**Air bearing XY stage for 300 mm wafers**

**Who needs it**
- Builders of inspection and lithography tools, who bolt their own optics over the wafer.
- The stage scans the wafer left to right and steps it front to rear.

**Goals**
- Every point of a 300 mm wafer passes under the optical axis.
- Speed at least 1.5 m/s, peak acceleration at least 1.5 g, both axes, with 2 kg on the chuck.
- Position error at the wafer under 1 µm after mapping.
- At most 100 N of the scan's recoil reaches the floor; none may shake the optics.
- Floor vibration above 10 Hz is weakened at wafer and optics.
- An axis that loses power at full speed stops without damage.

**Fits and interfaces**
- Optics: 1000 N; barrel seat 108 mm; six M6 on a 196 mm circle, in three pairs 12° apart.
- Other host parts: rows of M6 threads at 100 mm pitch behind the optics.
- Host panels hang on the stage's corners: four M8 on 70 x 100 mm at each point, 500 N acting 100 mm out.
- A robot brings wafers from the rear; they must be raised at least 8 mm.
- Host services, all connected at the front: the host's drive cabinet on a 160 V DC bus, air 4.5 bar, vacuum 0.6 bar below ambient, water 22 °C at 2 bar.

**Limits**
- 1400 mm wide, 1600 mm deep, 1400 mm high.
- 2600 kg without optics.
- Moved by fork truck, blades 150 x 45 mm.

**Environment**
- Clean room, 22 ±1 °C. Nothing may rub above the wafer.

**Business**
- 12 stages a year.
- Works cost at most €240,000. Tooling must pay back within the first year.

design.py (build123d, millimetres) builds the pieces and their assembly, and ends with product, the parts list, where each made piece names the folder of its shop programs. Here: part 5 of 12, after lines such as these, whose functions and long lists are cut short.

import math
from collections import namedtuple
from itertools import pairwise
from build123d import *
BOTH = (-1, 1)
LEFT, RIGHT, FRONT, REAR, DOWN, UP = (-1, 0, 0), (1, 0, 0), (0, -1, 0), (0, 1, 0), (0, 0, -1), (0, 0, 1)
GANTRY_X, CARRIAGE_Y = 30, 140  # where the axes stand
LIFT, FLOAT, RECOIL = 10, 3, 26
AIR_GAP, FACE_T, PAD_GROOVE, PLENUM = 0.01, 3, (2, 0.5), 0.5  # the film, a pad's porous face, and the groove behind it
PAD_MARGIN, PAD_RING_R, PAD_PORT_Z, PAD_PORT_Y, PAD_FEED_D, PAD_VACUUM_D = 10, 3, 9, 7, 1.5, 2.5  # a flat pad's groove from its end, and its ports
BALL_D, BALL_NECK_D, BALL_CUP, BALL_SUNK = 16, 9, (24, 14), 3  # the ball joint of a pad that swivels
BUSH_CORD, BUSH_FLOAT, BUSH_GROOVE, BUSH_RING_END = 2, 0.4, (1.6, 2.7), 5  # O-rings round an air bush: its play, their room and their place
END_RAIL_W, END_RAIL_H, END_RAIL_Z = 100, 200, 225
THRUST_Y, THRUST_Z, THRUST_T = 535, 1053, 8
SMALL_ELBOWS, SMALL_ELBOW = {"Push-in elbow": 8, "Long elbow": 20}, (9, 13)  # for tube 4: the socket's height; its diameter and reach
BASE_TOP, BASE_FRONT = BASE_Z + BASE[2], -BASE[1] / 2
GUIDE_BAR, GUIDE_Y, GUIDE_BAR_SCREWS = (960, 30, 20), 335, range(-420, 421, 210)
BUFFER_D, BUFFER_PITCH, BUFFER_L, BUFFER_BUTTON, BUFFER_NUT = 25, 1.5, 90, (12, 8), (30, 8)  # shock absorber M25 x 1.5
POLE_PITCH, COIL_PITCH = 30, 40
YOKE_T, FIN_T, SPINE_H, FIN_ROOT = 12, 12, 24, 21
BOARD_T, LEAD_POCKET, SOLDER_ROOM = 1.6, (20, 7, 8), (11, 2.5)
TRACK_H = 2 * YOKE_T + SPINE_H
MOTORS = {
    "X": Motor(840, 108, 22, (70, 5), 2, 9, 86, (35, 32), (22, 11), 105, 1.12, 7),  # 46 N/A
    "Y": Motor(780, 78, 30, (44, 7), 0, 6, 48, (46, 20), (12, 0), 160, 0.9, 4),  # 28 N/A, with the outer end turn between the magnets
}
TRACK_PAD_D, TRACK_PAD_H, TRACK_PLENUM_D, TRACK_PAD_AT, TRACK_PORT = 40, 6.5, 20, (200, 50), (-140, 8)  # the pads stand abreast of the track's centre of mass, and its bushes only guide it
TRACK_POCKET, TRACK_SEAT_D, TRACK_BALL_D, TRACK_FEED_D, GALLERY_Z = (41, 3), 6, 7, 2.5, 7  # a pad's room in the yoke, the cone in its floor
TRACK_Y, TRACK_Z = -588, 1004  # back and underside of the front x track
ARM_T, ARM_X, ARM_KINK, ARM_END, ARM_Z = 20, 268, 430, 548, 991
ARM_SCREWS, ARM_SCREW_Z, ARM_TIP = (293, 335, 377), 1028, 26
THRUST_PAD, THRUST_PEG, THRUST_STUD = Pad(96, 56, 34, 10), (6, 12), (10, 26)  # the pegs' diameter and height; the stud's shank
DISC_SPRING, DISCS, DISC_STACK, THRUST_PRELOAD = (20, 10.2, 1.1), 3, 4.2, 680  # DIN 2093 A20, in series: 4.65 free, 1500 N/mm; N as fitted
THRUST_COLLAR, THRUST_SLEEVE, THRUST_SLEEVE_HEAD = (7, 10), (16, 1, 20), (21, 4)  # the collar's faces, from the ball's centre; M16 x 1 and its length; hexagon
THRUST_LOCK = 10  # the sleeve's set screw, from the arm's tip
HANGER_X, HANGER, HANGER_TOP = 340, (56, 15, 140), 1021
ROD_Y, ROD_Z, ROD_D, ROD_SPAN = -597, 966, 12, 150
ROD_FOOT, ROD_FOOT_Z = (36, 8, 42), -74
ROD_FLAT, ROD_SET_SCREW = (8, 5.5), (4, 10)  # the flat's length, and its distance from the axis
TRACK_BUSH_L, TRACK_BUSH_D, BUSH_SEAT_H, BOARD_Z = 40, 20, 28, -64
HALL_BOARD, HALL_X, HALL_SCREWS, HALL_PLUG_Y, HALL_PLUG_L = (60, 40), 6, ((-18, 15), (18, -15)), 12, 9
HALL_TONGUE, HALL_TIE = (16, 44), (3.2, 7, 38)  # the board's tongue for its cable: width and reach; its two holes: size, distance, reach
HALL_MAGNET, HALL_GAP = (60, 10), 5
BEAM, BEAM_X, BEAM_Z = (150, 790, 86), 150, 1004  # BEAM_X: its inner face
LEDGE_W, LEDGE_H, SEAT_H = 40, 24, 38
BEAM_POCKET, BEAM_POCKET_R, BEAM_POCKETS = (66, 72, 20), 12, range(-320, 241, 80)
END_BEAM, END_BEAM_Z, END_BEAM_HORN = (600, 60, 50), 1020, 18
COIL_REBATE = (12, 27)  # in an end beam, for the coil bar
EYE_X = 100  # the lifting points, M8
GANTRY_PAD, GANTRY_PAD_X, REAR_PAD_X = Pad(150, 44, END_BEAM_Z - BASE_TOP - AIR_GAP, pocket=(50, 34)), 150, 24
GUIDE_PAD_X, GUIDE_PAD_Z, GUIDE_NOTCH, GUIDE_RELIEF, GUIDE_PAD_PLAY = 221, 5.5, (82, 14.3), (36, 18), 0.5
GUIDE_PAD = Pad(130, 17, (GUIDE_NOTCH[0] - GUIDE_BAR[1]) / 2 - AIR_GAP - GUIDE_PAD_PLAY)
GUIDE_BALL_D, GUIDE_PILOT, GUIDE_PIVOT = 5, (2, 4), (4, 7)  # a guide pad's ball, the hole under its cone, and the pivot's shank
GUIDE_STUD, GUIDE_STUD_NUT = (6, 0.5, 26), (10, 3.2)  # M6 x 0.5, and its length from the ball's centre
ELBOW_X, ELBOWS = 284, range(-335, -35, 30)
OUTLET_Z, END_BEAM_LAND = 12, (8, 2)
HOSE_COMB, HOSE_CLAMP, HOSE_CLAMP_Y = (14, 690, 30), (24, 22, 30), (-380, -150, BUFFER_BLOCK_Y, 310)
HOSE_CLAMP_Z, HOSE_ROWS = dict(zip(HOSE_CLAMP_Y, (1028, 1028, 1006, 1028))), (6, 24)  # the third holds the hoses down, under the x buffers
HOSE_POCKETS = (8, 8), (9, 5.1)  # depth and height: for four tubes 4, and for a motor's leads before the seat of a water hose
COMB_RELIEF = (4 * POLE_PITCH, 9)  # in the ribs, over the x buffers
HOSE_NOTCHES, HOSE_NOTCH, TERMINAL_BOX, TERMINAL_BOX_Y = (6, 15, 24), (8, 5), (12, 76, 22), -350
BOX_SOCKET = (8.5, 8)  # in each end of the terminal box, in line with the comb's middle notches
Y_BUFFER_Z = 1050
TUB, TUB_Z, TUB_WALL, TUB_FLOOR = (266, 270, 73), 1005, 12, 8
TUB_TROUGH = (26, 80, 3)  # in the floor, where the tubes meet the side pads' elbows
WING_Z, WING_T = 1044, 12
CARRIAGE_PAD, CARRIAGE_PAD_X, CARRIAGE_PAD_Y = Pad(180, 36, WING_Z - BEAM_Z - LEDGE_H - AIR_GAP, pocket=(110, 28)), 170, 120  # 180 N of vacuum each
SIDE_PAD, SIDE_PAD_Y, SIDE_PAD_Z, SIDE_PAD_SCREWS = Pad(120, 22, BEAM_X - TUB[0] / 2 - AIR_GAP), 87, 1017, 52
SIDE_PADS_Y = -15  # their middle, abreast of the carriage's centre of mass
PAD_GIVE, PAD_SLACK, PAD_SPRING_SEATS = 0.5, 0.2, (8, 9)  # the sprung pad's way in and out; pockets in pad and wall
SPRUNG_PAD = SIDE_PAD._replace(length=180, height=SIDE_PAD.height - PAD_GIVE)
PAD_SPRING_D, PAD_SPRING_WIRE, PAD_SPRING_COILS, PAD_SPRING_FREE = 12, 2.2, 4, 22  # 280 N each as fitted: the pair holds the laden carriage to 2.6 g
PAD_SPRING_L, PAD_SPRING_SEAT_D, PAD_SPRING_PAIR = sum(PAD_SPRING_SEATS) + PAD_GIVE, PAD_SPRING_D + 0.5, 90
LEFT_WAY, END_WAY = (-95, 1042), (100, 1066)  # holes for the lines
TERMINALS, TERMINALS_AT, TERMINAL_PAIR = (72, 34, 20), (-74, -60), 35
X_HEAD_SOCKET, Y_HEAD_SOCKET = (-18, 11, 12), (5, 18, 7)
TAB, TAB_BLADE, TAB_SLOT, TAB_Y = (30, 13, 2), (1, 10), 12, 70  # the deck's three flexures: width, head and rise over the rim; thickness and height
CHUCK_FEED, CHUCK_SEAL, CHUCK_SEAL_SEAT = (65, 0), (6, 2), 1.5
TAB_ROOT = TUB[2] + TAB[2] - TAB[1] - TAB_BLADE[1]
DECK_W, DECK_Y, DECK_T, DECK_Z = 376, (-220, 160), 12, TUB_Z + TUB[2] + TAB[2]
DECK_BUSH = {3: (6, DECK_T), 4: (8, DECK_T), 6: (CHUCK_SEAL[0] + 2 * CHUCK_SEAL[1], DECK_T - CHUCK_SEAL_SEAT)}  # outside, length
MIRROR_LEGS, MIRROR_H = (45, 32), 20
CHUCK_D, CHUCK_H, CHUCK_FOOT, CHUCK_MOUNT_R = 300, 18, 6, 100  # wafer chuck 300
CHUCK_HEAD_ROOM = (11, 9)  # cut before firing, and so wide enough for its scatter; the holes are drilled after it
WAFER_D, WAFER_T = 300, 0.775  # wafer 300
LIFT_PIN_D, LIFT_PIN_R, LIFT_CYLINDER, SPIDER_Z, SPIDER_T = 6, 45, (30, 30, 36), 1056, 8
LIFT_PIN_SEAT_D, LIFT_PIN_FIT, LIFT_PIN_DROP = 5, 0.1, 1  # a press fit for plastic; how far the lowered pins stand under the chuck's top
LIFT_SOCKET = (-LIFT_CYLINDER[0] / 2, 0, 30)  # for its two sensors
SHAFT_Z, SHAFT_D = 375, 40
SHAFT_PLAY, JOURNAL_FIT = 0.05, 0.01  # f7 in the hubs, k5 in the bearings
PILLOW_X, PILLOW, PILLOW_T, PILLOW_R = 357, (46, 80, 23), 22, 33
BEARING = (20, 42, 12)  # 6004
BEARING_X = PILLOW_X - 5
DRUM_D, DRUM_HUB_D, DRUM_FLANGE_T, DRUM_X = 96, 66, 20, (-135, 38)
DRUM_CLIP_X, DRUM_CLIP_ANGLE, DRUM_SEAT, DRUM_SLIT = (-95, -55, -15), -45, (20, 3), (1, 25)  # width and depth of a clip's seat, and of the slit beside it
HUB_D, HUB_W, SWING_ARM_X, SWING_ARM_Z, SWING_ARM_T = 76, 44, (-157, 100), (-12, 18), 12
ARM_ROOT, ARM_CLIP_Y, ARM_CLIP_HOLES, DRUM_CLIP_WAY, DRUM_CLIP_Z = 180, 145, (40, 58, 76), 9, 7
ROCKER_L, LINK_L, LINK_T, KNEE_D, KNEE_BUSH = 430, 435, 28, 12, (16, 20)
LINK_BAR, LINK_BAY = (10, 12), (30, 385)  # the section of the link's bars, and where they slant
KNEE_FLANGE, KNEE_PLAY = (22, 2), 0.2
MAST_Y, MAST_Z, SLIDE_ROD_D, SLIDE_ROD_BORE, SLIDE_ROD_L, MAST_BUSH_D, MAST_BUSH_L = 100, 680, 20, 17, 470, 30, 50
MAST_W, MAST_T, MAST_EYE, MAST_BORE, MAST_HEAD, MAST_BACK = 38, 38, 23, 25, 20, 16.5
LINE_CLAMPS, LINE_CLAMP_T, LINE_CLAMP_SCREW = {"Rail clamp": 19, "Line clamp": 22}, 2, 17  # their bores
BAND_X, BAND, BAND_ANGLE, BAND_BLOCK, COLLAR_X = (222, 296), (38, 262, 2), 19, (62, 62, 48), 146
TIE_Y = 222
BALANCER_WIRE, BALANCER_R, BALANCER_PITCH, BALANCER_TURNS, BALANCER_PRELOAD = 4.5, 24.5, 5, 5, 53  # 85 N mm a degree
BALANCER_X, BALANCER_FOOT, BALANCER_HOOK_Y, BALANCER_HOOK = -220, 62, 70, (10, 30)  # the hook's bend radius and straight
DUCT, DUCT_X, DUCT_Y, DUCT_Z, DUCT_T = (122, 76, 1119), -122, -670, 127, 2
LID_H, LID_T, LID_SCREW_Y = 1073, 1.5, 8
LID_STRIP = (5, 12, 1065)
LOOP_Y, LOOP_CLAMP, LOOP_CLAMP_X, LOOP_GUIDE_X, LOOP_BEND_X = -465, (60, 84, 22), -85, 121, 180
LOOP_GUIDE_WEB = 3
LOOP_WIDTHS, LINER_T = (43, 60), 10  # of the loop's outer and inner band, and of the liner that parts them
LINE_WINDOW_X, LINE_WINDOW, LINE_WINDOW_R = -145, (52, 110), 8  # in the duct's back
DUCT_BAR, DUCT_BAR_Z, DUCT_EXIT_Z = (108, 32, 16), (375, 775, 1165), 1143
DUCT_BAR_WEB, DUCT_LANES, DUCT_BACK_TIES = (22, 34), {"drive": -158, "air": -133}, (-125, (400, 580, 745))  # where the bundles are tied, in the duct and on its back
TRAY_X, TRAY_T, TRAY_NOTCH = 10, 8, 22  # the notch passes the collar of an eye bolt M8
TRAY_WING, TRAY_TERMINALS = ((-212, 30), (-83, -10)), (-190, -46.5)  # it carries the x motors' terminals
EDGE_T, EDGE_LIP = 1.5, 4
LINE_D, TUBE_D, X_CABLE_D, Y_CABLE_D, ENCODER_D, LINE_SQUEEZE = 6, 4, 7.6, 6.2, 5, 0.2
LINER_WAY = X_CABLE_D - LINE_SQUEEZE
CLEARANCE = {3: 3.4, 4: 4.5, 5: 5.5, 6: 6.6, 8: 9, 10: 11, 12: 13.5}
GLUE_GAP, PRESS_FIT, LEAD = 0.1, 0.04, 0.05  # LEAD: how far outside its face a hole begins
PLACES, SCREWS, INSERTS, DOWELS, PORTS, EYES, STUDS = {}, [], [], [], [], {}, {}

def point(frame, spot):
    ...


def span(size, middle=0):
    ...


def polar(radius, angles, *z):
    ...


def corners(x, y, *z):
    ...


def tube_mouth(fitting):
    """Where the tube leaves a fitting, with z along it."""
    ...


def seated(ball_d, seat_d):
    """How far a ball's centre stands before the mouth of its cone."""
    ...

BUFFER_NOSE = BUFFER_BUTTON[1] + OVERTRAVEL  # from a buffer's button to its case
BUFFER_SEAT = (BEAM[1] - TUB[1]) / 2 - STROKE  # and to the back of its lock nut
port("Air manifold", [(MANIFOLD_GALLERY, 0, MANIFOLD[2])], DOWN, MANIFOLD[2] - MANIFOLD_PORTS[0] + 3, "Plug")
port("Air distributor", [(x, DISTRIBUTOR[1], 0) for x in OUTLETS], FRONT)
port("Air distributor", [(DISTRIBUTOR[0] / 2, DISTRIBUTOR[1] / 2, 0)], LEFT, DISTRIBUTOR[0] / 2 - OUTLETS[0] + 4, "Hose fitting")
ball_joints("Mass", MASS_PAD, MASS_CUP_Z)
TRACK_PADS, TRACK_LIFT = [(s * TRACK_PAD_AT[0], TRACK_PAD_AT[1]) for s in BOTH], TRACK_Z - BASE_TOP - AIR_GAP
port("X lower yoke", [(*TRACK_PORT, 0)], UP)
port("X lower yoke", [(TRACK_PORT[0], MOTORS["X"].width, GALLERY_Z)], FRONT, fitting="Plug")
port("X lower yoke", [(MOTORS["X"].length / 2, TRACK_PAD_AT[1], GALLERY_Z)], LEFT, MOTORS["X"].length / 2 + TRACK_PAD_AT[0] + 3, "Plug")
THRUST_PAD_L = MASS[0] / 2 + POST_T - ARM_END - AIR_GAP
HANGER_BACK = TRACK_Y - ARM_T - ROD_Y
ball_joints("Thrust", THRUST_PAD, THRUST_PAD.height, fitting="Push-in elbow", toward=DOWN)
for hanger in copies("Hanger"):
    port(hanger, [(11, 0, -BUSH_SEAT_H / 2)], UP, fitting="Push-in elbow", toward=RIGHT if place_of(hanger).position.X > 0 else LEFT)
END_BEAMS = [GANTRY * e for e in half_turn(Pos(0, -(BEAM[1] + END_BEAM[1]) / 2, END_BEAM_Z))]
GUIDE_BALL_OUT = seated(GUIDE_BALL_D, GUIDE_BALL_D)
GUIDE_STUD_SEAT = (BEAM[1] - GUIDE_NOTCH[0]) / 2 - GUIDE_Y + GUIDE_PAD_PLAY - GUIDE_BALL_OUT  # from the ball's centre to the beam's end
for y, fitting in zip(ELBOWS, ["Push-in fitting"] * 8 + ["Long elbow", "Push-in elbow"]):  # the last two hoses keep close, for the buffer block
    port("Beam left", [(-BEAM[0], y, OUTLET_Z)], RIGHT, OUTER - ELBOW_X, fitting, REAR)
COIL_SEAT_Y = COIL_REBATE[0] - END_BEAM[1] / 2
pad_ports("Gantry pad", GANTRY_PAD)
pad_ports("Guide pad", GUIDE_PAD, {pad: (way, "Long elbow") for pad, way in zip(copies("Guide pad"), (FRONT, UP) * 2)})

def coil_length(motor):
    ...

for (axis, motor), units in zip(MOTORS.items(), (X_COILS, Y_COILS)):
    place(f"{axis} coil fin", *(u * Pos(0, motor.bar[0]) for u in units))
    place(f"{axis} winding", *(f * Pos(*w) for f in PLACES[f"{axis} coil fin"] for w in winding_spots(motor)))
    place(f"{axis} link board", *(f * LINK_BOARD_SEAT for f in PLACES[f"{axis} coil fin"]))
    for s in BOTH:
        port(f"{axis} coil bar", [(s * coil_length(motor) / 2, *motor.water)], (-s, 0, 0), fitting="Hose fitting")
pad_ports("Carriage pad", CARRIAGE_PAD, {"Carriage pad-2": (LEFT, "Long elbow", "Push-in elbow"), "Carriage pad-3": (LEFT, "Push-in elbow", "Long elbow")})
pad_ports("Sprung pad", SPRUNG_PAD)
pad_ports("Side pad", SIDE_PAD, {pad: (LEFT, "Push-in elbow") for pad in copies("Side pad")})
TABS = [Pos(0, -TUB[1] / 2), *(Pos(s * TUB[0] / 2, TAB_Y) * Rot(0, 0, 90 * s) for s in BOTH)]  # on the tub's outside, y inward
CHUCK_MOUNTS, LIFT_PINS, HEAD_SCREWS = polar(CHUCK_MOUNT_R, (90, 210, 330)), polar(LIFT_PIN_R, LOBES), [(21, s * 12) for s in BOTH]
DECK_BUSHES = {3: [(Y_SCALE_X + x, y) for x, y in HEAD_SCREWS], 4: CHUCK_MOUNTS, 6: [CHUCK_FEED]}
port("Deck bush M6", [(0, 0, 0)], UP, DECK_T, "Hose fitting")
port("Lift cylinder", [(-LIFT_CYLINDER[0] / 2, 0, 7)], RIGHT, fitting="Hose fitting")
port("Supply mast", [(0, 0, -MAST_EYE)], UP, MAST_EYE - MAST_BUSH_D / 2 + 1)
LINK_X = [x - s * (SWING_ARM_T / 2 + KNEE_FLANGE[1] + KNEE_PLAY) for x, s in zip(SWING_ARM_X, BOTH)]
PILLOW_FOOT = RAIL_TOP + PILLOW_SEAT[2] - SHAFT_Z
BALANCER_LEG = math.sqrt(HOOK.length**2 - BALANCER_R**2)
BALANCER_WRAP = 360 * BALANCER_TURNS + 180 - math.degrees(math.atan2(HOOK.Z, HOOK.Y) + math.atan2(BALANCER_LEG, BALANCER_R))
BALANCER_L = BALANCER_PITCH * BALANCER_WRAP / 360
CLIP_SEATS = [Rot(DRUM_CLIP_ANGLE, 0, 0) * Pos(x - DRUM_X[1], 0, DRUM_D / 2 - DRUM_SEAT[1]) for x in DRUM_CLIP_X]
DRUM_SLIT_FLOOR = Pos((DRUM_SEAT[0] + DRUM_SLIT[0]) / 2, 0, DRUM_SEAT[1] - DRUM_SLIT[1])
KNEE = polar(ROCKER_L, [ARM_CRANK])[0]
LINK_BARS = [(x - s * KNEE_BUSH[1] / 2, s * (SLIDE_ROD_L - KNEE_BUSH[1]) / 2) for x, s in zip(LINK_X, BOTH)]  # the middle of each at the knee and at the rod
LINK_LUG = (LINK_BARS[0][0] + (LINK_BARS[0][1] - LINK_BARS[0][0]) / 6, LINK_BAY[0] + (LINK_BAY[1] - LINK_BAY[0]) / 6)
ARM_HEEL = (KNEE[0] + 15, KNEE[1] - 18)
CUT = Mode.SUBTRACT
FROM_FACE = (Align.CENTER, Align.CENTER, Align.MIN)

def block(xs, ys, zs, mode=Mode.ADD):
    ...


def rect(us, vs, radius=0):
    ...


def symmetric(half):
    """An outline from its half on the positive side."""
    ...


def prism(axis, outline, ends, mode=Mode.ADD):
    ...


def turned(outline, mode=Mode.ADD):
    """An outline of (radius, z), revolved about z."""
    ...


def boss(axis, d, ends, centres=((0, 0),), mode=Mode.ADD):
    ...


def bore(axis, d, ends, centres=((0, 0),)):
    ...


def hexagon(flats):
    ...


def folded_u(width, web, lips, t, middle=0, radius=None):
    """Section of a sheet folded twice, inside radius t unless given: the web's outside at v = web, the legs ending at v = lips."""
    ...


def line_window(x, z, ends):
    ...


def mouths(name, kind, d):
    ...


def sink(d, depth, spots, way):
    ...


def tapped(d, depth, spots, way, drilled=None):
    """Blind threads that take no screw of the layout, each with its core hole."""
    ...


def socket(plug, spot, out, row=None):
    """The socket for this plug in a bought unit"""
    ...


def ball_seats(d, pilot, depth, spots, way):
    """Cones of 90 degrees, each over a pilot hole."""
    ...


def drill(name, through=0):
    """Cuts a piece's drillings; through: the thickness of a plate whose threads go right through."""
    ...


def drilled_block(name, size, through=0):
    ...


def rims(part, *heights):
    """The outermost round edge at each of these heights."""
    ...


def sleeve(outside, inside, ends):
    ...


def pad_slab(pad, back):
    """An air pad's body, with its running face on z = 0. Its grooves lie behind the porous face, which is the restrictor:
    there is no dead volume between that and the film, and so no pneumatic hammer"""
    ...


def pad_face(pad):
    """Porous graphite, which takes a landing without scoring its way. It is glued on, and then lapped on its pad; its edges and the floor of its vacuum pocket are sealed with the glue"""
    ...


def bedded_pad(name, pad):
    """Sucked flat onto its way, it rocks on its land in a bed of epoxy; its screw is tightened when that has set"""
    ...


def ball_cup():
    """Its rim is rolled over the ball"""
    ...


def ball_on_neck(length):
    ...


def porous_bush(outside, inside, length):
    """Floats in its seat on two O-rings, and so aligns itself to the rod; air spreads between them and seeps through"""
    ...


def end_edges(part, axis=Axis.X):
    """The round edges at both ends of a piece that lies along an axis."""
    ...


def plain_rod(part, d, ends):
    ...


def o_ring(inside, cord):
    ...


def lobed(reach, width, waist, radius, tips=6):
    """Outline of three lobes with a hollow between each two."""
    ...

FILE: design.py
def coil_bar(axis):
    """Holds the fin's root and cools it; the motor's cable is potted into the pocket behind the link board"""
    motor = MOTORS[axis]
    (depth, height), ends = motor.bar, span(coil_length(motor))
    with BuildPart() as part:
        block(ends, (0, depth), span(height))
        block(ends, (depth - FIN_ROOT, depth), span(FIN_T + GLUE_GAP), CUT)
        block(ends, (depth - FIN_ROOT - SOLDER_ROOM[1], depth), span(SOLDER_ROOM[0]), CUT)
        prism("Y", rect(span(2 * LEAD_POCKET[0], ends[1]), span(LEAD_POCKET[2]), 3.5), (depth - FIN_ROOT - LEAD_POCKET[1], depth), CUT)
        bore("X", 5, ends, [motor.water])
        drill(f"{axis} coil bar")
    return part.part


def make_x_coil_bar():
    return coil_bar("X")


def make_y_coil_bar():
    return coil_bar("Y")


# ======== Track bearings and reaction couplings


def make_track_pad():
    """Swivels in a cone of the yoke, and so lies flat on the granite at any height of the rods. The air comes through its ball, which the track's weight seals in the lapped cone.
    It comes in on the foil over which the track is slid onto the granite"""
    centre = TRACK_LIFT + TRACK_POCKET[1] - seated(TRACK_BALL_D, TRACK_SEAT_D)
    with BuildPart() as part:
        boss("Z", TRACK_PAD_D, (FACE_T, TRACK_PAD_H))
        with Locations((0, 0, centre)):
            Sphere(TRACK_BALL_D / 2)
        bore("Z", TRACK_PLENUM_D, (0, FACE_T + PLENUM))
        bore("Z", PAD_FEED_D, (0, centre + TRACK_BALL_D))
    return part.part


def make_track_pad_face():
    with BuildPart() as part:
        boss("Z", TRACK_PAD_D, (0, FACE_T))
    return part.part


def arm_tip(side, depth=0):
    return side * (ARM_END - ARM_X - depth), -THRUST_Y - TRACK_Y, THRUST_Z - ARM_Z


def reaction_arm(hand, side):
    """Leads a track's thrust to its pad, whose stud slides in the sleeve in its tip. The heel wraps the track's end, and catches the arm if it slips."""
    kink, end, back = ARM_KINK - ARM_X, ARM_END - ARM_X, -THRUST_Y - TRACK_Y
    heel, root, tip = MOTORS["X"].length / 2 - ARM_X + 0.2, (kink - 4, 0), (end - 26, back + ARM_TIP / 2)
    crotch = (heel + 48, tip[1] * (heel + 48 - root[0]) / (tip[0] - root[0]), 12)
    plan = [(0, -ARM_T), (kink, -ARM_T), (end - 18, back - ARM_TIP / 2, 12), *((end, y) for y in span(ARM_TIP, back)), tip, (*root, 12), (0, 0)]
    front = [(0, 0), (kink, 3), (end, 14), (end, 77), (kink, 77), (0, 44)]
    d, pitch, length = THRUST_SLEEVE
    with BuildPart() as part:
        prism("Z", [(side * p[0], *p[1:]) for p in plan], (0, 80))
        prism("Y", [(side * x, z) for x, z in front], span(200), Mode.INTERSECT)
        prism("Z", [(side * p[0], *p[1:]) for p in ((heel, -2), (kink, -2), tip, crotch, (crotch[0], 96), (heel, 96))], span(TRACK_H, TRACK_Z + TRACK_H / 2 - ARM_Z))
        for size, depth in ((d, length + 2), (d - pitch, length + 5)):  # M16 x 1
            sink(size, depth, [arm_tip(side)], (-side, 0, 0))
        sink(ROD_SET_SCREW[0], ARM_TIP / 2, [arm_tip(side, THRUST_LOCK)], REAR)  # M4
        drill(f"Reaction arm {hand}")
    return part.part


def make_reaction_arm_left():
    return reaction_arm("left", -1)


def make_reaction_arm_right():
    return reaction_arm("right", 1)


def make_thrust_pad():
    """Swivels on a ball, and so follows the granite's tilt; disc springs preload it, and give as the track warms. Two pegs astride the arm keep it from turning."""
    peg_d, peg_y = THRUST_PEG
    with BuildPart() as part:
        pad_slab(THRUST_PAD, THRUST_PAD.height)
        boss("Z", peg_d, (PAD_PORT_Z, round(THRUST_PAD_L) + 4), [(x, -peg_y) for x in span(ARM_TIP + peg_d + 0.6)])
        sink(*BALL_CUP, [(0, 0, THRUST_PAD.height)], DOWN)
        drill("Thrust pad")
    return part.part


def make_thrust_pad_face():
    return pad_face(THRUST_PAD)


def make_thrust_stud():
    end = THRUST_COLLAR[1] + THRUST_STUD[1]
    with BuildPart() as part:
        ball_on_neck(THRUST_COLLAR[1])
        boss("Z", BALL_D, THRUST_COLLAR)
        boss("Z", THRUST_STUD[0] - 0.04, (THRUST_COLLAR[1], end))
        chamfer(rims(part, end), 0.5)
    return part.part


def make_thrust_sleeve():
    """Sets the preload when the posts stand: a track's two sleeves are screwed out until the play is gone, then each 0.45 of a turn further, and locked by their set screws"""
    (d, _, length), (flats, head) = THRUST_SLEEVE, THRUST_SLEEVE_HEAD
    with BuildPart() as part:
        prism("Z", hexagon(flats), (-head, 0))
        boss("Z", d, (0, length))
        chamfer(rims(part, length), 0.7)
        bore("Z", THRUST_STUD[0], (-head, length))
    return part.part


def make_thrust_cup():
    return ball_cup()


def make_disc_springs():
    """The room that the stack takes"""
    return sleeve(*DISC_SPRING[:2], (0, DISC_STACK))


def make_hanger():
    """Its two screws are tightened while a gauge block holds the track level over the granite."""
    width, thick, height = HANGER
    top, faces = HANGER_TOP - ROD_Z, (HANGER_BACK - thick, HANGER_BACK)
    with BuildPart() as part:
        prism("Y", rect(span(width), (top - height, top), 10), faces)
        block(span(width), (HANGER_BACK, TRACK_BUSH_D / 2 + 4), span(BUSH_SEAT_H))
        bore("X", TRACK_BUSH_D, span(width))
        bore("Y", 14, faces, [(0, -22)])
        bore("Y", 4, faces, [(x, BOARD_Z - v) for x in (-18, -11, 11, 18) for v in (-15, -5, 5, 15) if (x, v) not in HALL_SCREWS])
        sink(10, 3, [(0, HANGER_BACK, BOARD_Z - HALL_PLUG_Y)], FRONT)  # clears the pins of the board's plug
        drill("Hanger", thick)
    return part.part


def make_track_bush():
    return porous_bush(TRACK_BUSH_D, ROD_D, TRACK_BUSH_L)


def make_track_bush_ring():
    return o_ring(TRACK_BUSH_D - 2 * BUSH_CORD, BUSH_CORD)


def make_track_rod():
    with BuildPart() as part:
        plain_rod(part, ROD_D, span(ROD_SPAN + 40))
        block(span(ROD_FLAT[0], ROD_SPAN / 2), (-ROD_D, -ROD_FLAT[1]), span(ROD_D), CUT)  # for the set screw
    return part.part


def make_rod_bracket():
    back, upright, (low, high) = BASE_FRONT - ROD_Y, 17, span(ROD_FOOT[2], ROD_FOOT_Z)
    foot = back - ROD_FOOT[1]
    with BuildPart() as part:
        block(span(ROD_FOOT[0]), (foot, back), (low, high))
        prism("X", [(back, low), (foot, low), (foot, -84, 5), (-18, -84), (-18, 10), (10, 10), (10, -10), (-10, -14, 5), (-10, -72, 5), (foot, -72, 5), (foot, high), (back, high)], span(upright))
        bore("X", ROD_D, span(upright))
        bore("Y", ROD_SET_SCREW[0], (-18, 0))  # M4
        drill("Rod bracket")
    return part.part


def hall_outline():
    (left, right), (near, far) = span(HALL_TONGUE[0], HALL_X), (HALL_BOARD[1] / 2, HALL_TONGUE[1])
    board = [corner[:2] for corner in rect(*map(span, HALL_BOARD))]
    return [*board[:3], (right, near), (right, far), (left, far), (left, near), board[3]]


def make_hall_board():
    """Reads the track's recoil against the granite. Its cable is tied to the tongue, so that the plug feels no flexing."""
    d, pair, reach = HALL_TIE
    with BuildPart() as part:
        prism("Z", hall_outline(), (0, BOARD_T))
        bore("Z", d, (0, BOARD_T), [(x, reach) for x in span(pair, HALL_X)])
        drill("Hall board")
    return part.part


def make_position_magnet():
    """Magnetised along the track, so that the field at the sensor grows with the recoil"""
    (length, width), height = HALL_MAGNET, BASE_FRONT - ROD_Y - HANGER_BACK - BOARD_T - HALL_GAP
    with BuildPart() as part:
        prism("Z", rect(span(length), span(2 * width), 2), (0, 3))
        prism("Z", rect(span(length), span(width), 2), (0, height))
    return part.part


# ======== Gantry


def guide_notch():
    """Section of the room for a beam's two guide pads, with the way for the bar between them."""
    (seat, roof), (way, top) = GUIDE_NOTCH, GUIDE_RELIEF
    return [(GUIDE_Y + y, z) for y, z in symmetric([(seat / 2, -1), (seat / 2, roof), (way / 2, roof), (way / 2, top)])]


def beam_pockets(side):
    return [rect(span(BEAM_POCKET[0], side * (LEDGE_W + MOTORS["Y"].width / 2)), span(BEAM_POCKET[1], y), BEAM_POCKET_R) for y in BEAM_POCKETS]


def gantry_beam(hand, side):
    """Ledge for the carriage's pads, seat for the y track with ribs under it, and an outer wall that carries the lines."""
    width, length, height = BEAM
    wall = LEDGE_W + MOTORS["Y"].width
    section = [(0, 0), (width, 0), (width, height), (wall, height), (wall, SEAT_H), (LEDGE_W, SEAT_H), (LEDGE_W, LEDGE_H), (0, LEDGE_H)]
    with BuildPart() as part:
        prism("Y", [(side * x, z) for x, z in section], span(length))
        prism("X", guide_notch(), (0, side * width), CUT)
        for pocket in beam_pockets(side):
            prism("Z", pocket, (0, BEAM_POCKET[2]), CUT)
        if side < 0:
            tapped(6, 8, [(BEAM_X - ELBOW_X, y, height) for y in ELBOWS], DOWN, height - OUTLET_Z + 3)  # down to the pads' hoses
        balls, wall = [(side * (GUIDE_PAD_X - BEAM_X), GUIDE_PAD_Z)], GUIDE_Y - GUIDE_NOTCH[0] / 2
        bore("Y", GUIDE_STUD[0], (GUIDE_Y, length / 2), balls)  # M6 x 0.5, and the pivot's seat in line with it
        bore("Y", GUIDE_PIVOT[0], (wall - GUIDE_PIVOT[1] - 2, GUIDE_Y), balls)
        drill(f"Beam {hand}")
    return part.part


def make_beam_left():
    return gantry_beam("left", -1)


def make_beam_right():
    return gantry_beam("right", 1)


def end_beam(name):
    length, width, height = END_BEAM
    with BuildPart() as part:
        prism("Y", symmetric([(length / 2, 0), (length / 2, height + END_BEAM_HORN), (250, height + END_BEAM_HORN), (232, height, 12)]), span(width))
        block(span(length), (-width / 2, COIL_SEAT_Y), (0, COIL_REBATE[1]), CUT)
        for s in BOTH:  # these lands set the beams apart, and level by their ledges
            block((s * (BEAM_X - END_BEAM_LAND[0]), s * BEAM_X), (0, width / 2 + END_BEAM_LAND[1]), (0, height))
            block((s * (BEAM_X + 15), s * (BEAM_X + LEDGE_W - 5)), (0, width / 2 + END_BEAM_LAND[1]), (BEAM_Z + LEDGE_H - END_BEAM_Z, height))
        for d, spare in ((BUFFER_D, 4), (BUFFER_D - BUFFER_PITCH, 9)):  # M25 x 1.5
            sink(d, BUFFER_NOSE + BUFFER_L - BUFFER_SEAT + spare, [(0, width / 2, Y_BUFFER_Z - END_BEAM_Z)], FRONT)
        tapped(8, 16, [(s * EYE_X, 0, height) for s in BOTH], DOWN)
        drill(name)
    return part.part


def make_front_end_beam():
    return end_beam("Front end beam")


def make_rear_end_beam():
    return end_beam("Rear end beam")


def make_gantry_pad():
    return bedded_pad("Gantry pad", GANTRY_PAD)


def make_gantry_pad_face():
    return pad_face(GANTRY_PAD)


def make_guide_pad():
    """Swivels on a ball: the front one on a fixed pivot, the rear one on a stud that sets both films.
    With the stud backed off and the gantry pushed forward, both slide out endwise"""
    with BuildPart() as part:
        pad_slab(GUIDE_PAD, GUIDE_PAD.height)
        ball_seats(GUIDE_BALL_D, *GUIDE_PILOT, [(0, 0, GUIDE_PAD.height)], DOWN)
        drill("Guide pad")
    return part.part


def make_guide_pivot():
    (d, length), wall = GUIDE_PIVOT, GUIDE_PAD_PLAY - GUIDE_BALL_OUT
    with BuildPart() as part:
        Sphere(GUIDE_BALL_D / 2)
        bore("Z", 2 * GUIDE_BALL_D, (wall, length))
        boss("Z", d, (wall, wall + length))
        chamfer(rims(part, wall + length), 0.4)
    return part.part


def make_guide_stud():
    (d, _, length), (flats, height) = GUIDE_STUD, GUIDE_STUD_NUT
    with BuildPart() as part:
        Sphere(GUIDE_BALL_D / 2)
        boss("Z", GUIDE_BALL_D, (0, length))
        boss("Z", d, (GUIDE_BALL_D / 2, length))
        prism("Z", hexagon(flats), (GUIDE_STUD_SEAT, GUIDE_STUD_SEAT + height))  # its lock nut
        prism("Z", hexagon(d / 2), (length - 3, length), CUT)
    return part.part


def make_guide_pad_face():
    return pad_face(GUIDE_PAD)


def make_x_read_head():
    with BuildPart() as part:
        block(span(36), (0, 22), (0, 30))
        socket("push-pull", X_HEAD_SOCKET, LEFT)
        drill("X read head")
    return part.part


def make_hose_comb():
    """A rib at each pole pitch, notched for three lines, which are pressed in."""
    depth, length, height = HOSE_COMB
    with BuildPart() as part:
        block((0, depth), span(length), (0, height))
        with Locations((4 + depth / 2, 0, height / 2)), GridLocations(0, POLE_PITCH, 1, length // POLE_PITCH):
            Box(depth, POLE_PITCH - 10, height, mode=CUT)
        for z in HOSE_NOTCHES:
            block((depth - HOSE_NOTCH[0], depth), span(length), span(HOSE_NOTCH[1], z), CUT)
        block((4, depth), span(POLE_PITCH, -length / 2), (0, height), CUT)  # room for the terminal box's plug
        block((4, depth), span(COMB_RELIEF[0]), (0, COMB_RELIEF[1]), CUT)
        drill("Hose comb")
    return part.part


def make_hose_clamp():
    depth, width, height = HOSE_CLAMP
    with BuildPart() as part:
        block((0, depth), span(width), (0, height))
        for z, (reach, gap) in zip(HOSE_ROWS, HOSE_POCKETS):
            block((0, reach), span(width), span(gap, z), CUT)
        bore("Y", LINE_D - LINE_SQUEEZE, span(width), [(HOSE_POCKETS[1][0], HOSE_ROWS[1])])
        drill("Hose clamp")
    return part.part


def make_terminal_box():
    with BuildPart() as part:
        block((0, TERMINAL_BOX[0]), span(TERMINAL_BOX[1]), (0, TERMINAL_BOX[2]))
        for s in BOTH:
            socket("JST", (BOX_SOCKET[0], s * TERMINAL_BOX[1] / 2, BOX_SOCKET[1]), (0, s, 0), UP)
        drill("Terminal box")
    return part.part


def make_loop_tray():
    x, y = EYE_X - TRAY_X, END_BEAMS[0].position.Y - LOOP_Y
    ((tip, root), (front, back)), (near, far), start = TRAY_WING, span(LOOP_CLAMP[1]), -LOOP_CLAMP[0] / 2
    outline = [(tip, front), (root, front), (root, near), (215, near), (215, far), (start, far), (start, back), (tip, back)]
    with BuildPart() as part:
        prism("Z", [(*corner, 5) for corner in outline], (0, TRAY_T))
        bore("Z", TRAY_NOTCH, (0, TRAY_T), [(x, y)])
        block(span(TRAY_NOTCH, x), (y, LOOP_CLAMP[1]), (0, TRAY_T), CUT)
        drill("Loop tray", TRAY_T)
    return part.part


def make_loop_clamp():
    """Presses the inner band, of air hoses, onto the liner."""
    with BuildPart() as part:
        block(*map(span, LOOP_CLAMP[:2]), (LINER_T, LOOP_CLAMP[2]))
        block(span(LOOP_CLAMP[0]), span(LOOP_WIDTHS[1]), (LINER_T, LINER_T + LINE_D - LINE_SQUEEZE), CUT)
        drill("Loop clamp")
    return part.part


def make_loop_guide():
    """Keeps the loop's upper run in line; it is open below, so that the loop rolls past it"""
    length, _, height = LOOP_CLAMP
    with BuildPart() as part:
        Box(*LOOP_CLAMP, align=FROM_FACE)
        block(span(length), span(LOOP_WIDTHS[1] + 2), (LOOP_GUIDE_WEB, height), CUT)
        drill("Loop guide")
    return part.part


def make_loop_liner():
    """Lies under the clamp, on the same screws, and presses the outer band, of cables and water hoses"""
    with BuildPart() as part:
        Box(*LOOP_CLAMP[:2], LINER_T, align=FROM_FACE)
        block(span(LOOP_CLAMP[0]), span(LOOP_WIDTHS[0]), (0, LINER_WAY), CUT)
        drill("Loop liner")
    return part.part


# ======== Carriage


def make_carriage():
    """The deck stands on three blades in the tub's walls, which give as the tub grows under it"""
    width, length, height = TUB
    wing, pads = (WING_Z - TUB_Z, WING_Z + WING_T - TUB_Z), CARRIAGE_PAD_Y + CARRIAGE_PAD.length / 2
    with BuildPart() as part:
        Box(*TUB, align=FROM_FACE)
        ear = [(-DECK_W / 2, length / 2), (BEAM_X, length / 2, 12), (BEAM_X, pads), (DECK_W / 2, pads)]
        prism("Z", [*ear, *((x, -y, *radius) for x, y, *radius in reversed(ear))], wing)
        prism("Z", rect(span(width - 2 * TUB_WALL), span(length - 2 * TUB_WALL), 12), (TUB_FLOOR, height), CUT)
        prism("Z", rect(span(TUB_TROUGH[0], (width - TUB_TROUGH[0]) / 2 - TUB_WALL), span(TUB_TROUGH[1], SIDE_PADS_Y), 12), (TUB_FLOOR - TUB_TROUGH[2], TUB_FLOOR), CUT)
        bore("Z", MAST_BORE + 2 * EDGE_T, (0, TUB_FLOOR), [(0, MAST_Y)])  # the lines come up through the mast
        for pads, d in (("Carriage pad-2, Carriage pad-3", TUBE_D + 2), ("Side pad", SMALL_ELBOW[0] + 3)):  # and leave for the pads and the coils
            sink(d, TUB_WALL, [(width / 2, m.Y - CARRIAGE_Y, m.Z - TUB_Z) for m in (tube_mouth(p.copy).position for p in PORTS if p.host in named(pads))], LEFT)
        sink(14, TUB_WALL, [(LEFT_WAY[0], -length / 2, LEFT_WAY[1] - TUB_Z)], REAR)
        for s in BOTH:
            sink(16, TUB_WALL, [(k * END_WAY[0], s * length / 2, END_WAY[1] - TUB_Z) for k in BOTH], (0, -s, 0))
        sink(PAD_SPRING_SEAT_D, PAD_SPRING_SEATS[1], [(-width / 2, y, SIDE_PAD_Z - TUB_Z) for y in span(PAD_SPRING_PAIR, SIDE_PADS_Y)], RIGHT)
        drill("Carriage", WING_T)
        with Locations(*TABS):
            block(span(TAB[0] + 2 * TAB_SLOT), (0, TUB_WALL), (TAB_ROOT, height), CUT)
            block(span(TAB[0]), (0, TUB_WALL), (TAB_ROOT, height + TAB[2]))
            for face in (0, TUB_WALL):
                block(span(TAB[0]), span(TUB_WALL - TAB_BLADE[0], face), (TAB_ROOT, TAB_ROOT + TAB_BLADE[1]), CUT)
        tapped(5, TAB[1] - 3, [point(tab, (0, TUB_WALL / 2, height + TAB[2])) for tab in TABS], DOWN)
    return part.part


def make_mast_grommet():
    with BuildPart() as part:
        boss("Z", MAST_BORE + 2 * EDGE_T, (-TUB_FLOOR - MAST_HEAD - 6, 0))
        boss("Z", MAST_BORE + 2 * EDGE_LIP, (0, EDGE_T))
        bore("Z", MAST_BORE, (-TUB_FLOOR - MAST_HEAD - 6, EDGE_T))
    return part.part


def motor_terminals(name):
    """For two motors: their cables plug into one side, and their own leads into the other"""
    with BuildPart() as part:
        Box(*TERMINALS, align=FROM_FACE)
        for x, y in corners(TERMINAL_PAIR / 2, TERMINALS[1] / 2):
            socket("pluggable", (x, y, TERMINALS[2] / 2), (0, y, 0), RIGHT)
        drill(name)
    return part.part


def make_carriage_terminals():
    return motor_terminals("Carriage terminals")


def make_gantry_terminals():
    return motor_terminals("Gantry terminals")


def make_carriage_pad():
    return bedded_pad("Carriage pad", CARRIAGE_PAD)


def make_carriage_pad_face():
    return pad_face(CARRIAGE_PAD)


def make_side_pad():
    return bedded_pad("Side pad", SIDE_PAD)


def make_side_pad_face():
    return pad_face(SIDE_PAD)


def make_sprung_pad():
    """Loads the two fixed side pads evenly, wherever the carriage stands between the beams."""
    with BuildPart() as part:
        pad_slab(SPRUNG_PAD, SPRUNG_PAD.height)
        sink(PAD_SPRING_SEAT_D, PAD_SPRING_SEATS[0], [(x, 0, SPRUNG_PAD.height) for x in span(PAD_SPRING_PAIR)], DOWN)
        drill("Sprung pad")
    return part.part


def make_sprung_pad_face():
    return pad_face(SPRUNG_PAD)


def make_pad_spring():
    """The room that its coils take"""
    return sleeve(PAD_SPRING_D, PAD_SPRING_D - 2 * PAD_SPRING_WIRE, (0, PAD_SPRING_L))


def make_deck():
    """Of the same ceramic as mirror and chuck, so that the three grow as one."""
    with BuildPart() as part:
        prism("Z", rect(span(DECK_W), DECK_Y, 4), (0, DECK_T))
        bore("Z", LIFT_PIN_D + 1, (0, DECK_T), LIFT_PINS)
        for d, spots in DECK_BUSHES.items():  # the chuck's seal lies on the largest
            bore("Z", DECK_BUSH[d][0], (0, DECK_T), spots)
        bore("Z", 6.5, (0, DECK_T), [at[:2] for at in mouths("Deck", "clear", CLEARANCE[5])])  # wide, so that the mirror can be squared to the axes
    return part.part


def make_deck_bush(d):
    return sleeve(DECK_BUSH[d][0] - GLUE_GAP, d, (0, DECK_BUSH[d][1]))


def make_chuck_seal():
    return o_ring(*CHUCK_SEAL)


def make_stage_mirror():
    half, (front, rear) = DECK_W / 2, DECK_Y
    inner = (half - MIRROR_LEGS[1], front + MIRROR_LEGS[0])
    with BuildPart() as part:
        prism("Z", [(-half, front), (half, front), (half, rear), (inner[0], rear), (*inner, 8), (-half, inner[1])], (0, MIRROR_H))
    return part.part

def make_chuck():
    """Wafer chuck 300: ring grooves, joined by a straight one, which a bore in the fourth foot feeds"""
    floor = CHUCK_H - 0.5
    with BuildPart() as part:
        boss("Z", CHUCK_D, (CHUCK_FOOT, CHUCK_H))
        boss("Z", 20, (0, CHUCK_FOOT), [CHUCK_FEED, *CHUCK_MOUNTS])
        for radius in (25, 65, 85, 120, 140):
            turned(rect(span(2, radius), (floor, CHUCK_H)), CUT)
        block(span(280), span(2), (floor, CHUCK_H), CUT)
        bore("Z", 4, (0, CHUCK_H), [CHUCK_FEED])
        bore("Z", LIFT_PIN_D + 1, (0, CHUCK_H), LIFT_PINS)
        bore("Z", CHUCK_HEAD_ROOM[0], (CHUCK_H - CHUCK_HEAD_ROOM[1], CHUCK_H), CHUCK_MOUNTS)
        drill("Chuck")
    return part.part


def make_wafer():
    with BuildPart() as part:
        boss("Z", WAFER_D, (0, WAFER_T))
        prism("Z", [(0, WAFER_D / 2 - 1), (2, WAFER_D / 2 + 1), (-2, WAFER_D / 2 + 1)], (0, WAFER_T), CUT)
    return part.part


def make_y_read_head():
    with BuildPart() as part:
        block((-8, 28), span(36), (0, 14))
        socket("push-pull", Y_HEAD_SOCKET, REAR)
        drill("Y read head")
    return part.part


def make_lift_cylinder():
    with BuildPart() as part:
        Box(*LIFT_CYLINDER, align=FROM_FACE)
        bore("Z", 16, (6, 14 + LIFT))
        bore("Z", 8, (6, LIFT_CYLINDER[2]))
        socket("M8", LIFT_SOCKET, LEFT)
        drill("Lift cylinder")
    return part.part


def make_lift_cylinder_rod():
    with BuildPart() as part:
        boss("Z", 15.9, (6, 14))
        boss("Z", 7.9, (6, SPIDER_Z - TUB_Z - TUB_FLOOR))
        drill("Lift cylinder rod")
    return part.part


def make_lift_spider():
    with BuildPart() as part:
        prism("Z", lobed(LIFT_PIN_R + 7, 14, 12, 6), (0, SPIDER_T))
        bore("Z", LIFT_PIN_SEAT_D, (0, SPIDER_T), LIFT_PINS)
        drill("Lift spider")
    return part.part


def make_lift_pin():
    length = DECK_Z + DECK_T + CHUCK_H - LIFT_PIN_DROP - SPIDER_Z
    with BuildPart() as part:
        boss("Z", LIFT_PIN_SEAT_D + LIFT_PIN_FIT, (0, SPIDER_T))
        boss("Z", LIFT_PIN_D, (SPIDER_T, length))
        chamfer(rims(part, 0, length), 0.5)
    return part.part


# ======== Supply linkage


def make_supply_mast():
    """Hangs from the carriage through the granite's window and takes the lines up"""
    top, shoulder = TUB_Z - MAST_Z, MAST_EYE + 17
    with BuildPart() as part:
        prism("Y", symmetric([(MAST_BUSH_L / 2, -MAST_EYE, 4), (MAST_BUSH_L / 2, shoulder, 4), (MAST_W / 2, shoulder + 14, 10), (MAST_W / 2, top - 14, 10), (33, top - 14), (33, top)]), span(MAST_T))
        bore("X", MAST_BUSH_D, span(MAST_BUSH_L))
        prism("Y", rect(span(30), (shoulder, top - MAST_HEAD), 9), (-MAST_T / 2, MAST_BACK), CUT)
        bore("Z", MAST_BORE + 2 * EDGE_T, (top - MAST_HEAD - 10, top))
        drill("Supply mast")
    return part.part


def make_mast_bush():
    return porous_bush(MAST_BUSH_D, SLIDE_ROD_D, MAST_BUSH_L)


def make_mast_bush_ring():
    return o_ring(MAST_BUSH_D - 2 * BUSH_CORD, BUSH_CORD)


def make_slide_rod():
    with BuildPart() as part:
        plain_rod(part, SLIDE_ROD_D, span(SLIDE_ROD_L))
        bore("X", SLIDE_ROD_BORE, span(SLIDE_ROD_L))
    return part.part


def make_supply_link():
    """Two slim bars from the knee to the ends of the slide rod. It is light and lies nearly level, so that the carriage drags little mass by the mast"""
    (width, thick), (near, far), eye, half = LINK_BAR, LINK_BAY, LINK_T / 2, KNEE_BUSH[1] / 2
    bars = []
    for (knee, end), s in zip(LINK_BARS, BOTH):
        fork = near + (half - width / 2) * (far - near) / abs(end - knee)
        at_knee = [(knee - s * half, near - width, 4.5), (knee - s * half, -eye), (knee + s * half, -eye), (knee + s * half, fork, 20)]
        at_rod = [(end + s * x, LINK_L + y, *r) for x, y, *r in ((width / 2, -eye, 4.5), (half, -eye), (half, eye + 4), (-half, eye + 4), (-half, -eye), (-width / 2, -eye, 4.5))]
        bars.append([*at_knee, (end + s * width / 2, far, 20), *at_rod, (end - s * width / 2, far, 20), (knee - s * width / 2, near, 20)])
    with BuildPart() as part:
        prism("Z", [*bars[1], *reversed(bars[0])], span(LINK_T))
        boss("Z", 2 * width, span(LINK_T), [LINK_LUG])
        fillet(part.edges().filter_by(Axis.Z).filter_by(lambda edge: abs(math.dist(tuple(edge.center())[:2], LINK_LUG) - width) < 0.01 and edge.is_interior), 4.5)
        block(span(SLIDE_ROD_L), (eye, LINK_L - eye), (thick - eye, eye), CUT)
        bore("X", KNEE_BUSH[0], LINK_X)
        bore("X", SLIDE_ROD_D, span(SLIDE_ROD_L), [(LINK_L, 0)])
        bore("Y", ROD_SET_SCREW[0], (LINK_L, LINK_L + LINK_T), [(end, 0) for _, end in LINK_BARS])  # M4
        drill("Supply link", thick)
    return part.part


def make_knee_bush():
    with BuildPart() as part:
        boss("Z", KNEE_BUSH[0] + PRESS_FIT, (0, KNEE_BUSH[1]))
        boss("Z", KNEE_FLANGE[0], (-KNEE_FLANGE[1], 0))  # runs on the swing arm, which so keeps the bush in
        bore("Z", KNEE_D + 0.08, (-KNEE_FLANGE[1], KNEE_BUSH[1]))  # the press fit closes it by 0.03
        chamfer(end_edges(part, Axis.Z), 0.5)
    return part.part


def p_clip(name):
    """Its rubber lining grips the carriage's lines"""
    t, d = LINE_CLAMP_T, LINE_CLAMPS[name]
    with BuildPart() as part:
        prism("Z", rect((-4, LINE_CLAMP_SCREW + 6), span(12), 3), (0, t))
        boss("Y", d + 2 * t, span(12), [(0, t + d / 2)])
        bore("Y", d, span(12), [(0, t + d / 2)])
        drill(name)
    return part.part


def make_rail_clamp():
    return p_clip("Rail clamp")


def make_line_clamp():
    return p_clip("Line clamp")


def make_knee_pin():
    with BuildPart() as part:
        plain_rod(part, KNEE_D, (-SWING_ARM_T / 2, LINK_X[0] - SWING_ARM_X[0] - KNEE_PLAY + KNEE_BUSH[1] + 1))
        drill("Knee pin")
    return part.part


def hub_blends(part, radius):
    """The edges along x where an arm leaves a round hub."""
    return [e for e in part.edges().filter_by(Axis.X) if e.center().Y > 1 and abs(math.hypot(e.center().Y, e.center().Z) - radius) < 0.01]


def make_swing_arm():
    root, (y, z), (under, over) = ARM_ROOT, KNEE, SWING_ARM_Z
    with BuildPart() as part:
        boss("X", HUB_D, span(HUB_W))
        block(span(HUB_W), (0, root), SWING_ARM_Z)
        fillet(hub_blends(part, HUB_D / 2), 10)
        prism("X", [(HUB_D, under), (root, under), (*ARM_HEEL, 12), (y + 15, z + 15, 8), (y - 15, z + 15), (root + 3, over, 20), (HUB_D, over)], span(SWING_ARM_T))
        bore("X", SHAFT_D, span(HUB_W))
        bore("X", KNEE_D, span(HUB_W), [KNEE])
        drill("Swing arm")
    return part.part


def make_arm_clip():
    with BuildPart() as part:
        prism("Z", rect((-HUB_W / 2, 90), span(36), 5), (0, 8))
        bore("Z", 8, (0, 8), [(x, 0) for x in ARM_CLIP_HOLES])
        drill("Arm clip")
    return part.part


def make_swing_shaft():
    with BuildPart() as part:
        boss("X", SHAFT_D - SHAFT_PLAY, span(2 * (PILLOW_X - PILLOW[0] / 2 - 2)))
        boss("X", 25, span(2 * BEARING_X))
        boss("X", BEARING[0] + JOURNAL_FIT, span(2 * (BEARING_X + BEARING[2] + 1)))
        chamfer(end_edges(part), 1)
        boss("X", 12, span(2 * (PILLOW_X + PILLOW[0] / 2 + 2)))
        chamfer(end_edges(part), 1)
        drill("Swing shaft")
    return part.part


def balancer_path():
    """The wire's middle: a foot, the coils about z, a leg, and a hook."""
    (bend, hook), end = BALANCER_HOOK, Pos(0, 0, BALANCER_L) * Rot(0, 0, -BALANCER_WRAP)
    with BuildLine() as path:
        Line((BALANCER_R, BALANCER_FOOT), (BALANCER_R, 0))
        Helix(BALANCER_PITCH, BALANCER_L, BALANCER_R, lefthand=True)
        FilletPolyline(*(point(end, (BALANCER_R, y, z)) for y, z in ((0, 0), (-BALANCER_LEG, 0), (-BALANCER_LEG, bend + hook))), radius=bend)
    return path.wire()


def make_balancer_spring():
    """Torsion spring round the swing shaft, its foot in the front rail and its hook under the left arm.
    It carries the linkage's weight, which would otherwise push the carriage to the rear"""
    path = balancer_path()
    with BuildPart() as part:
        with BuildSketch(Plane(path @ 0, z_dir=path % 0)):
            Circle(BALANCER_WIRE / 2)
        sweep(path=path)
    return part.part


def make_cable_drum():
    ends = (DRUM_X[0] - DRUM_X[1], 0)
    with BuildPart() as part:
        boss("X", DRUM_D, ends)
        bore("X", SHAFT_D, ends)
        chamfer(end_edges(part), 1)
        with Locations(*CLIP_SEATS):
            Box(DRUM_SEAT[0], DRUM_D, DRUM_D, align=FROM_FACE, mode=CUT)
            with Locations(DRUM_SLIT_FLOOR):
                Box(DRUM_SLIT[0], DRUM_D, DRUM_D, align=FROM_FACE, mode=CUT)
        sink(10, 16, [(-21, *polar(DRUM_D / 2, [120])[0])], (0, *polar(-1, [120])[0]))  # for a pin spanner
        drill("Cable drum")
    return part.part


def make_drum_flange():
    length = SWING_ARM_X[1] - HUB_W / 2 - DRUM_X[1]
    with BuildPart() as part:
        boss("X", DRUM_D, (0, DRUM_FLANGE_T))
        boss("X", DRUM_HUB_D, (0, length))
        bore("X", SHAFT_D, (0, length))
        chamfer(end_edges(part), 1)
        drill("Drum flange")
    return part.part


def make_drum_clip():
    """The y motors' cables are pressed into its bores from below, and held clear of the drum."""
    d = Y_CABLE_D - LINE_SQUEEZE
    with BuildPart() as part:
        prism("X", [(-15, 0), (15, 0), (15, 12, 6), (-15, 12, 6)], span(18))
        bore("X", d, span(18), [(s * DRUM_CLIP_WAY, DRUM_CLIP_Z) for s in BOTH])
        for s in BOTH:
            block(span(18), span(d - 0.8, s * DRUM_CLIP_WAY), (0, DRUM_CLIP_Z), CUT)
        drill("Drum clip")
    return part.part


def make_band_collar():
    seat = BAND_BLOCK[2] / 2 - 10
    with BuildPart() as part:
        prism("X", rect(span(68), span(68), 20), span(30))
        prism("X", [(0, -34), (24, -34, 20), (44, -14, 10), (TIE_Y + 9, -6), (TIE_Y + 9, seat), (TIE_Y - 14, seat, 10), (TIE_Y - 30, 30), (40, 30, 10), (24, 34, 10), (0, 34)], span(16))
        bore("X", SHAFT_D, span(30))
        drill("Band collar")
    return part.part


def make_band_tie():
    with BuildPart() as part:
        block((-9, BAND_X[1] + BAND[0] / 2 - COLLAR_X), span(18), (-10, 0))
        drill("Band tie")
    return part.part


def make_band_block():
    width, depth, height = BAND_BLOCK
    with BuildPart() as part:
        prism("X", symmetric([(depth / 2, -height / 2 - 2, 14), (depth / 2, height / 2)]), span(width))
        bore("X", SHAFT_D, span(width))
        drill("Band block")
    return part.part


def make_cable_band():
    foot = BAND_BLOCK[1] / 2
    with BuildPart() as part:
        prism("Z", symmetric([(BAND_BLOCK[0] / 2, -foot), (BAND_BLOCK[0] / 2, foot), (BAND[0] / 2, foot, 4), (BAND[0] / 2, BAND[1] - foot, 3)]), (0, BAND[2]))
        drill("Cable band")
    return part.part


def make_band_plate():
    return drilled_block("Band plate", (*BAND_BLOCK[:2], 6))


def make_pillow_block():
    width, depth, height = PILLOW
    with BuildPart() as part:
        block(span(width), span(depth), (PILLOW_FOOT, PILLOW_FOOT + height))
        for s in BOTH:
            bore("X", 58, (s * PILLOW_T / 2, s * width / 2))
        prism("X", symmetric([(depth / 2, PILLOW_FOOT), (depth / 2, PILLOW_FOOT + height), (PILLOW_R, PILLOW_FOOT + height, 5), (PILLOW_R, 40, PILLOW_R - 1)]), span(PILLOW_T))
        bore("X", 36, span(width))
        bore("X", BEARING[1], (BEARING_X - PILLOW_X, width))
        drill("Pillow block")
    return part.part


def make_bearing_cap():
    spigot = BEARING_X + BEARING[2] - PILLOW_X - PILLOW_T / 2
    with BuildPart() as part:
        boss("Z", 56, (0, 5))
        boss("Z", BEARING[1] - 0.1, (spigot, 0))
        bore("Z", 36, (spigot, 0))
        bore("Z", 16, (0, 5))
        drill("Bearing cap")
    return part.part


def make_bearing_outer_ring():
    return sleeve(BEARING[1], 27.1, (0, BEARING[2]))


def make_bearing_inner_ring():
    return sleeve(27, BEARING[0], (0, BEARING[2]))


# ======== Duct and service panel


def make_duct():
    width, depth, height = DUCT
    with BuildPart() as part:
        prism("Z", folded_u(width, depth, 0, DUCT_T), (0, height))
        for z in (END_RAIL_Z, DUCT_EXIT_Z):
            line_window(LINE_WINDOW_X - DUCT_X, z - DUCT_Z, (depth - DUCT_T, depth))
        drill("Duct")
    return part.part


def make_duct_bar():
    """The bundles are laid in from the lid's side, and tied to its web; over the top one they leave the duct."""
    front, (near, far) = -DUCT_BAR[1] / 2, DUCT_BAR_WEB
    with BuildPart() as part:
        prism("Z", [(0, front), (0, far), (-DUCT_BAR[0], far), (-DUCT_BAR[0], near), (-10, near, 7), (-10, front)], span(DUCT_BAR[2]))
        drill("Duct bar")
    return part.part


def make_duct_lid():
    with BuildPart() as part:
        prism("Z", folded_u(DUCT[0] + 2 * LID_T, -2 * LID_T, 15, LID_T), (0, LID_H))
        drill("Duct lid")
    return part.part


def make_lid_strip():
    """Stitch welded inside each edge of the duct, it gives the lid's screws their thread"""
    return drilled_block("Lid strip", LID_STRIP, LID_STRIP[0])
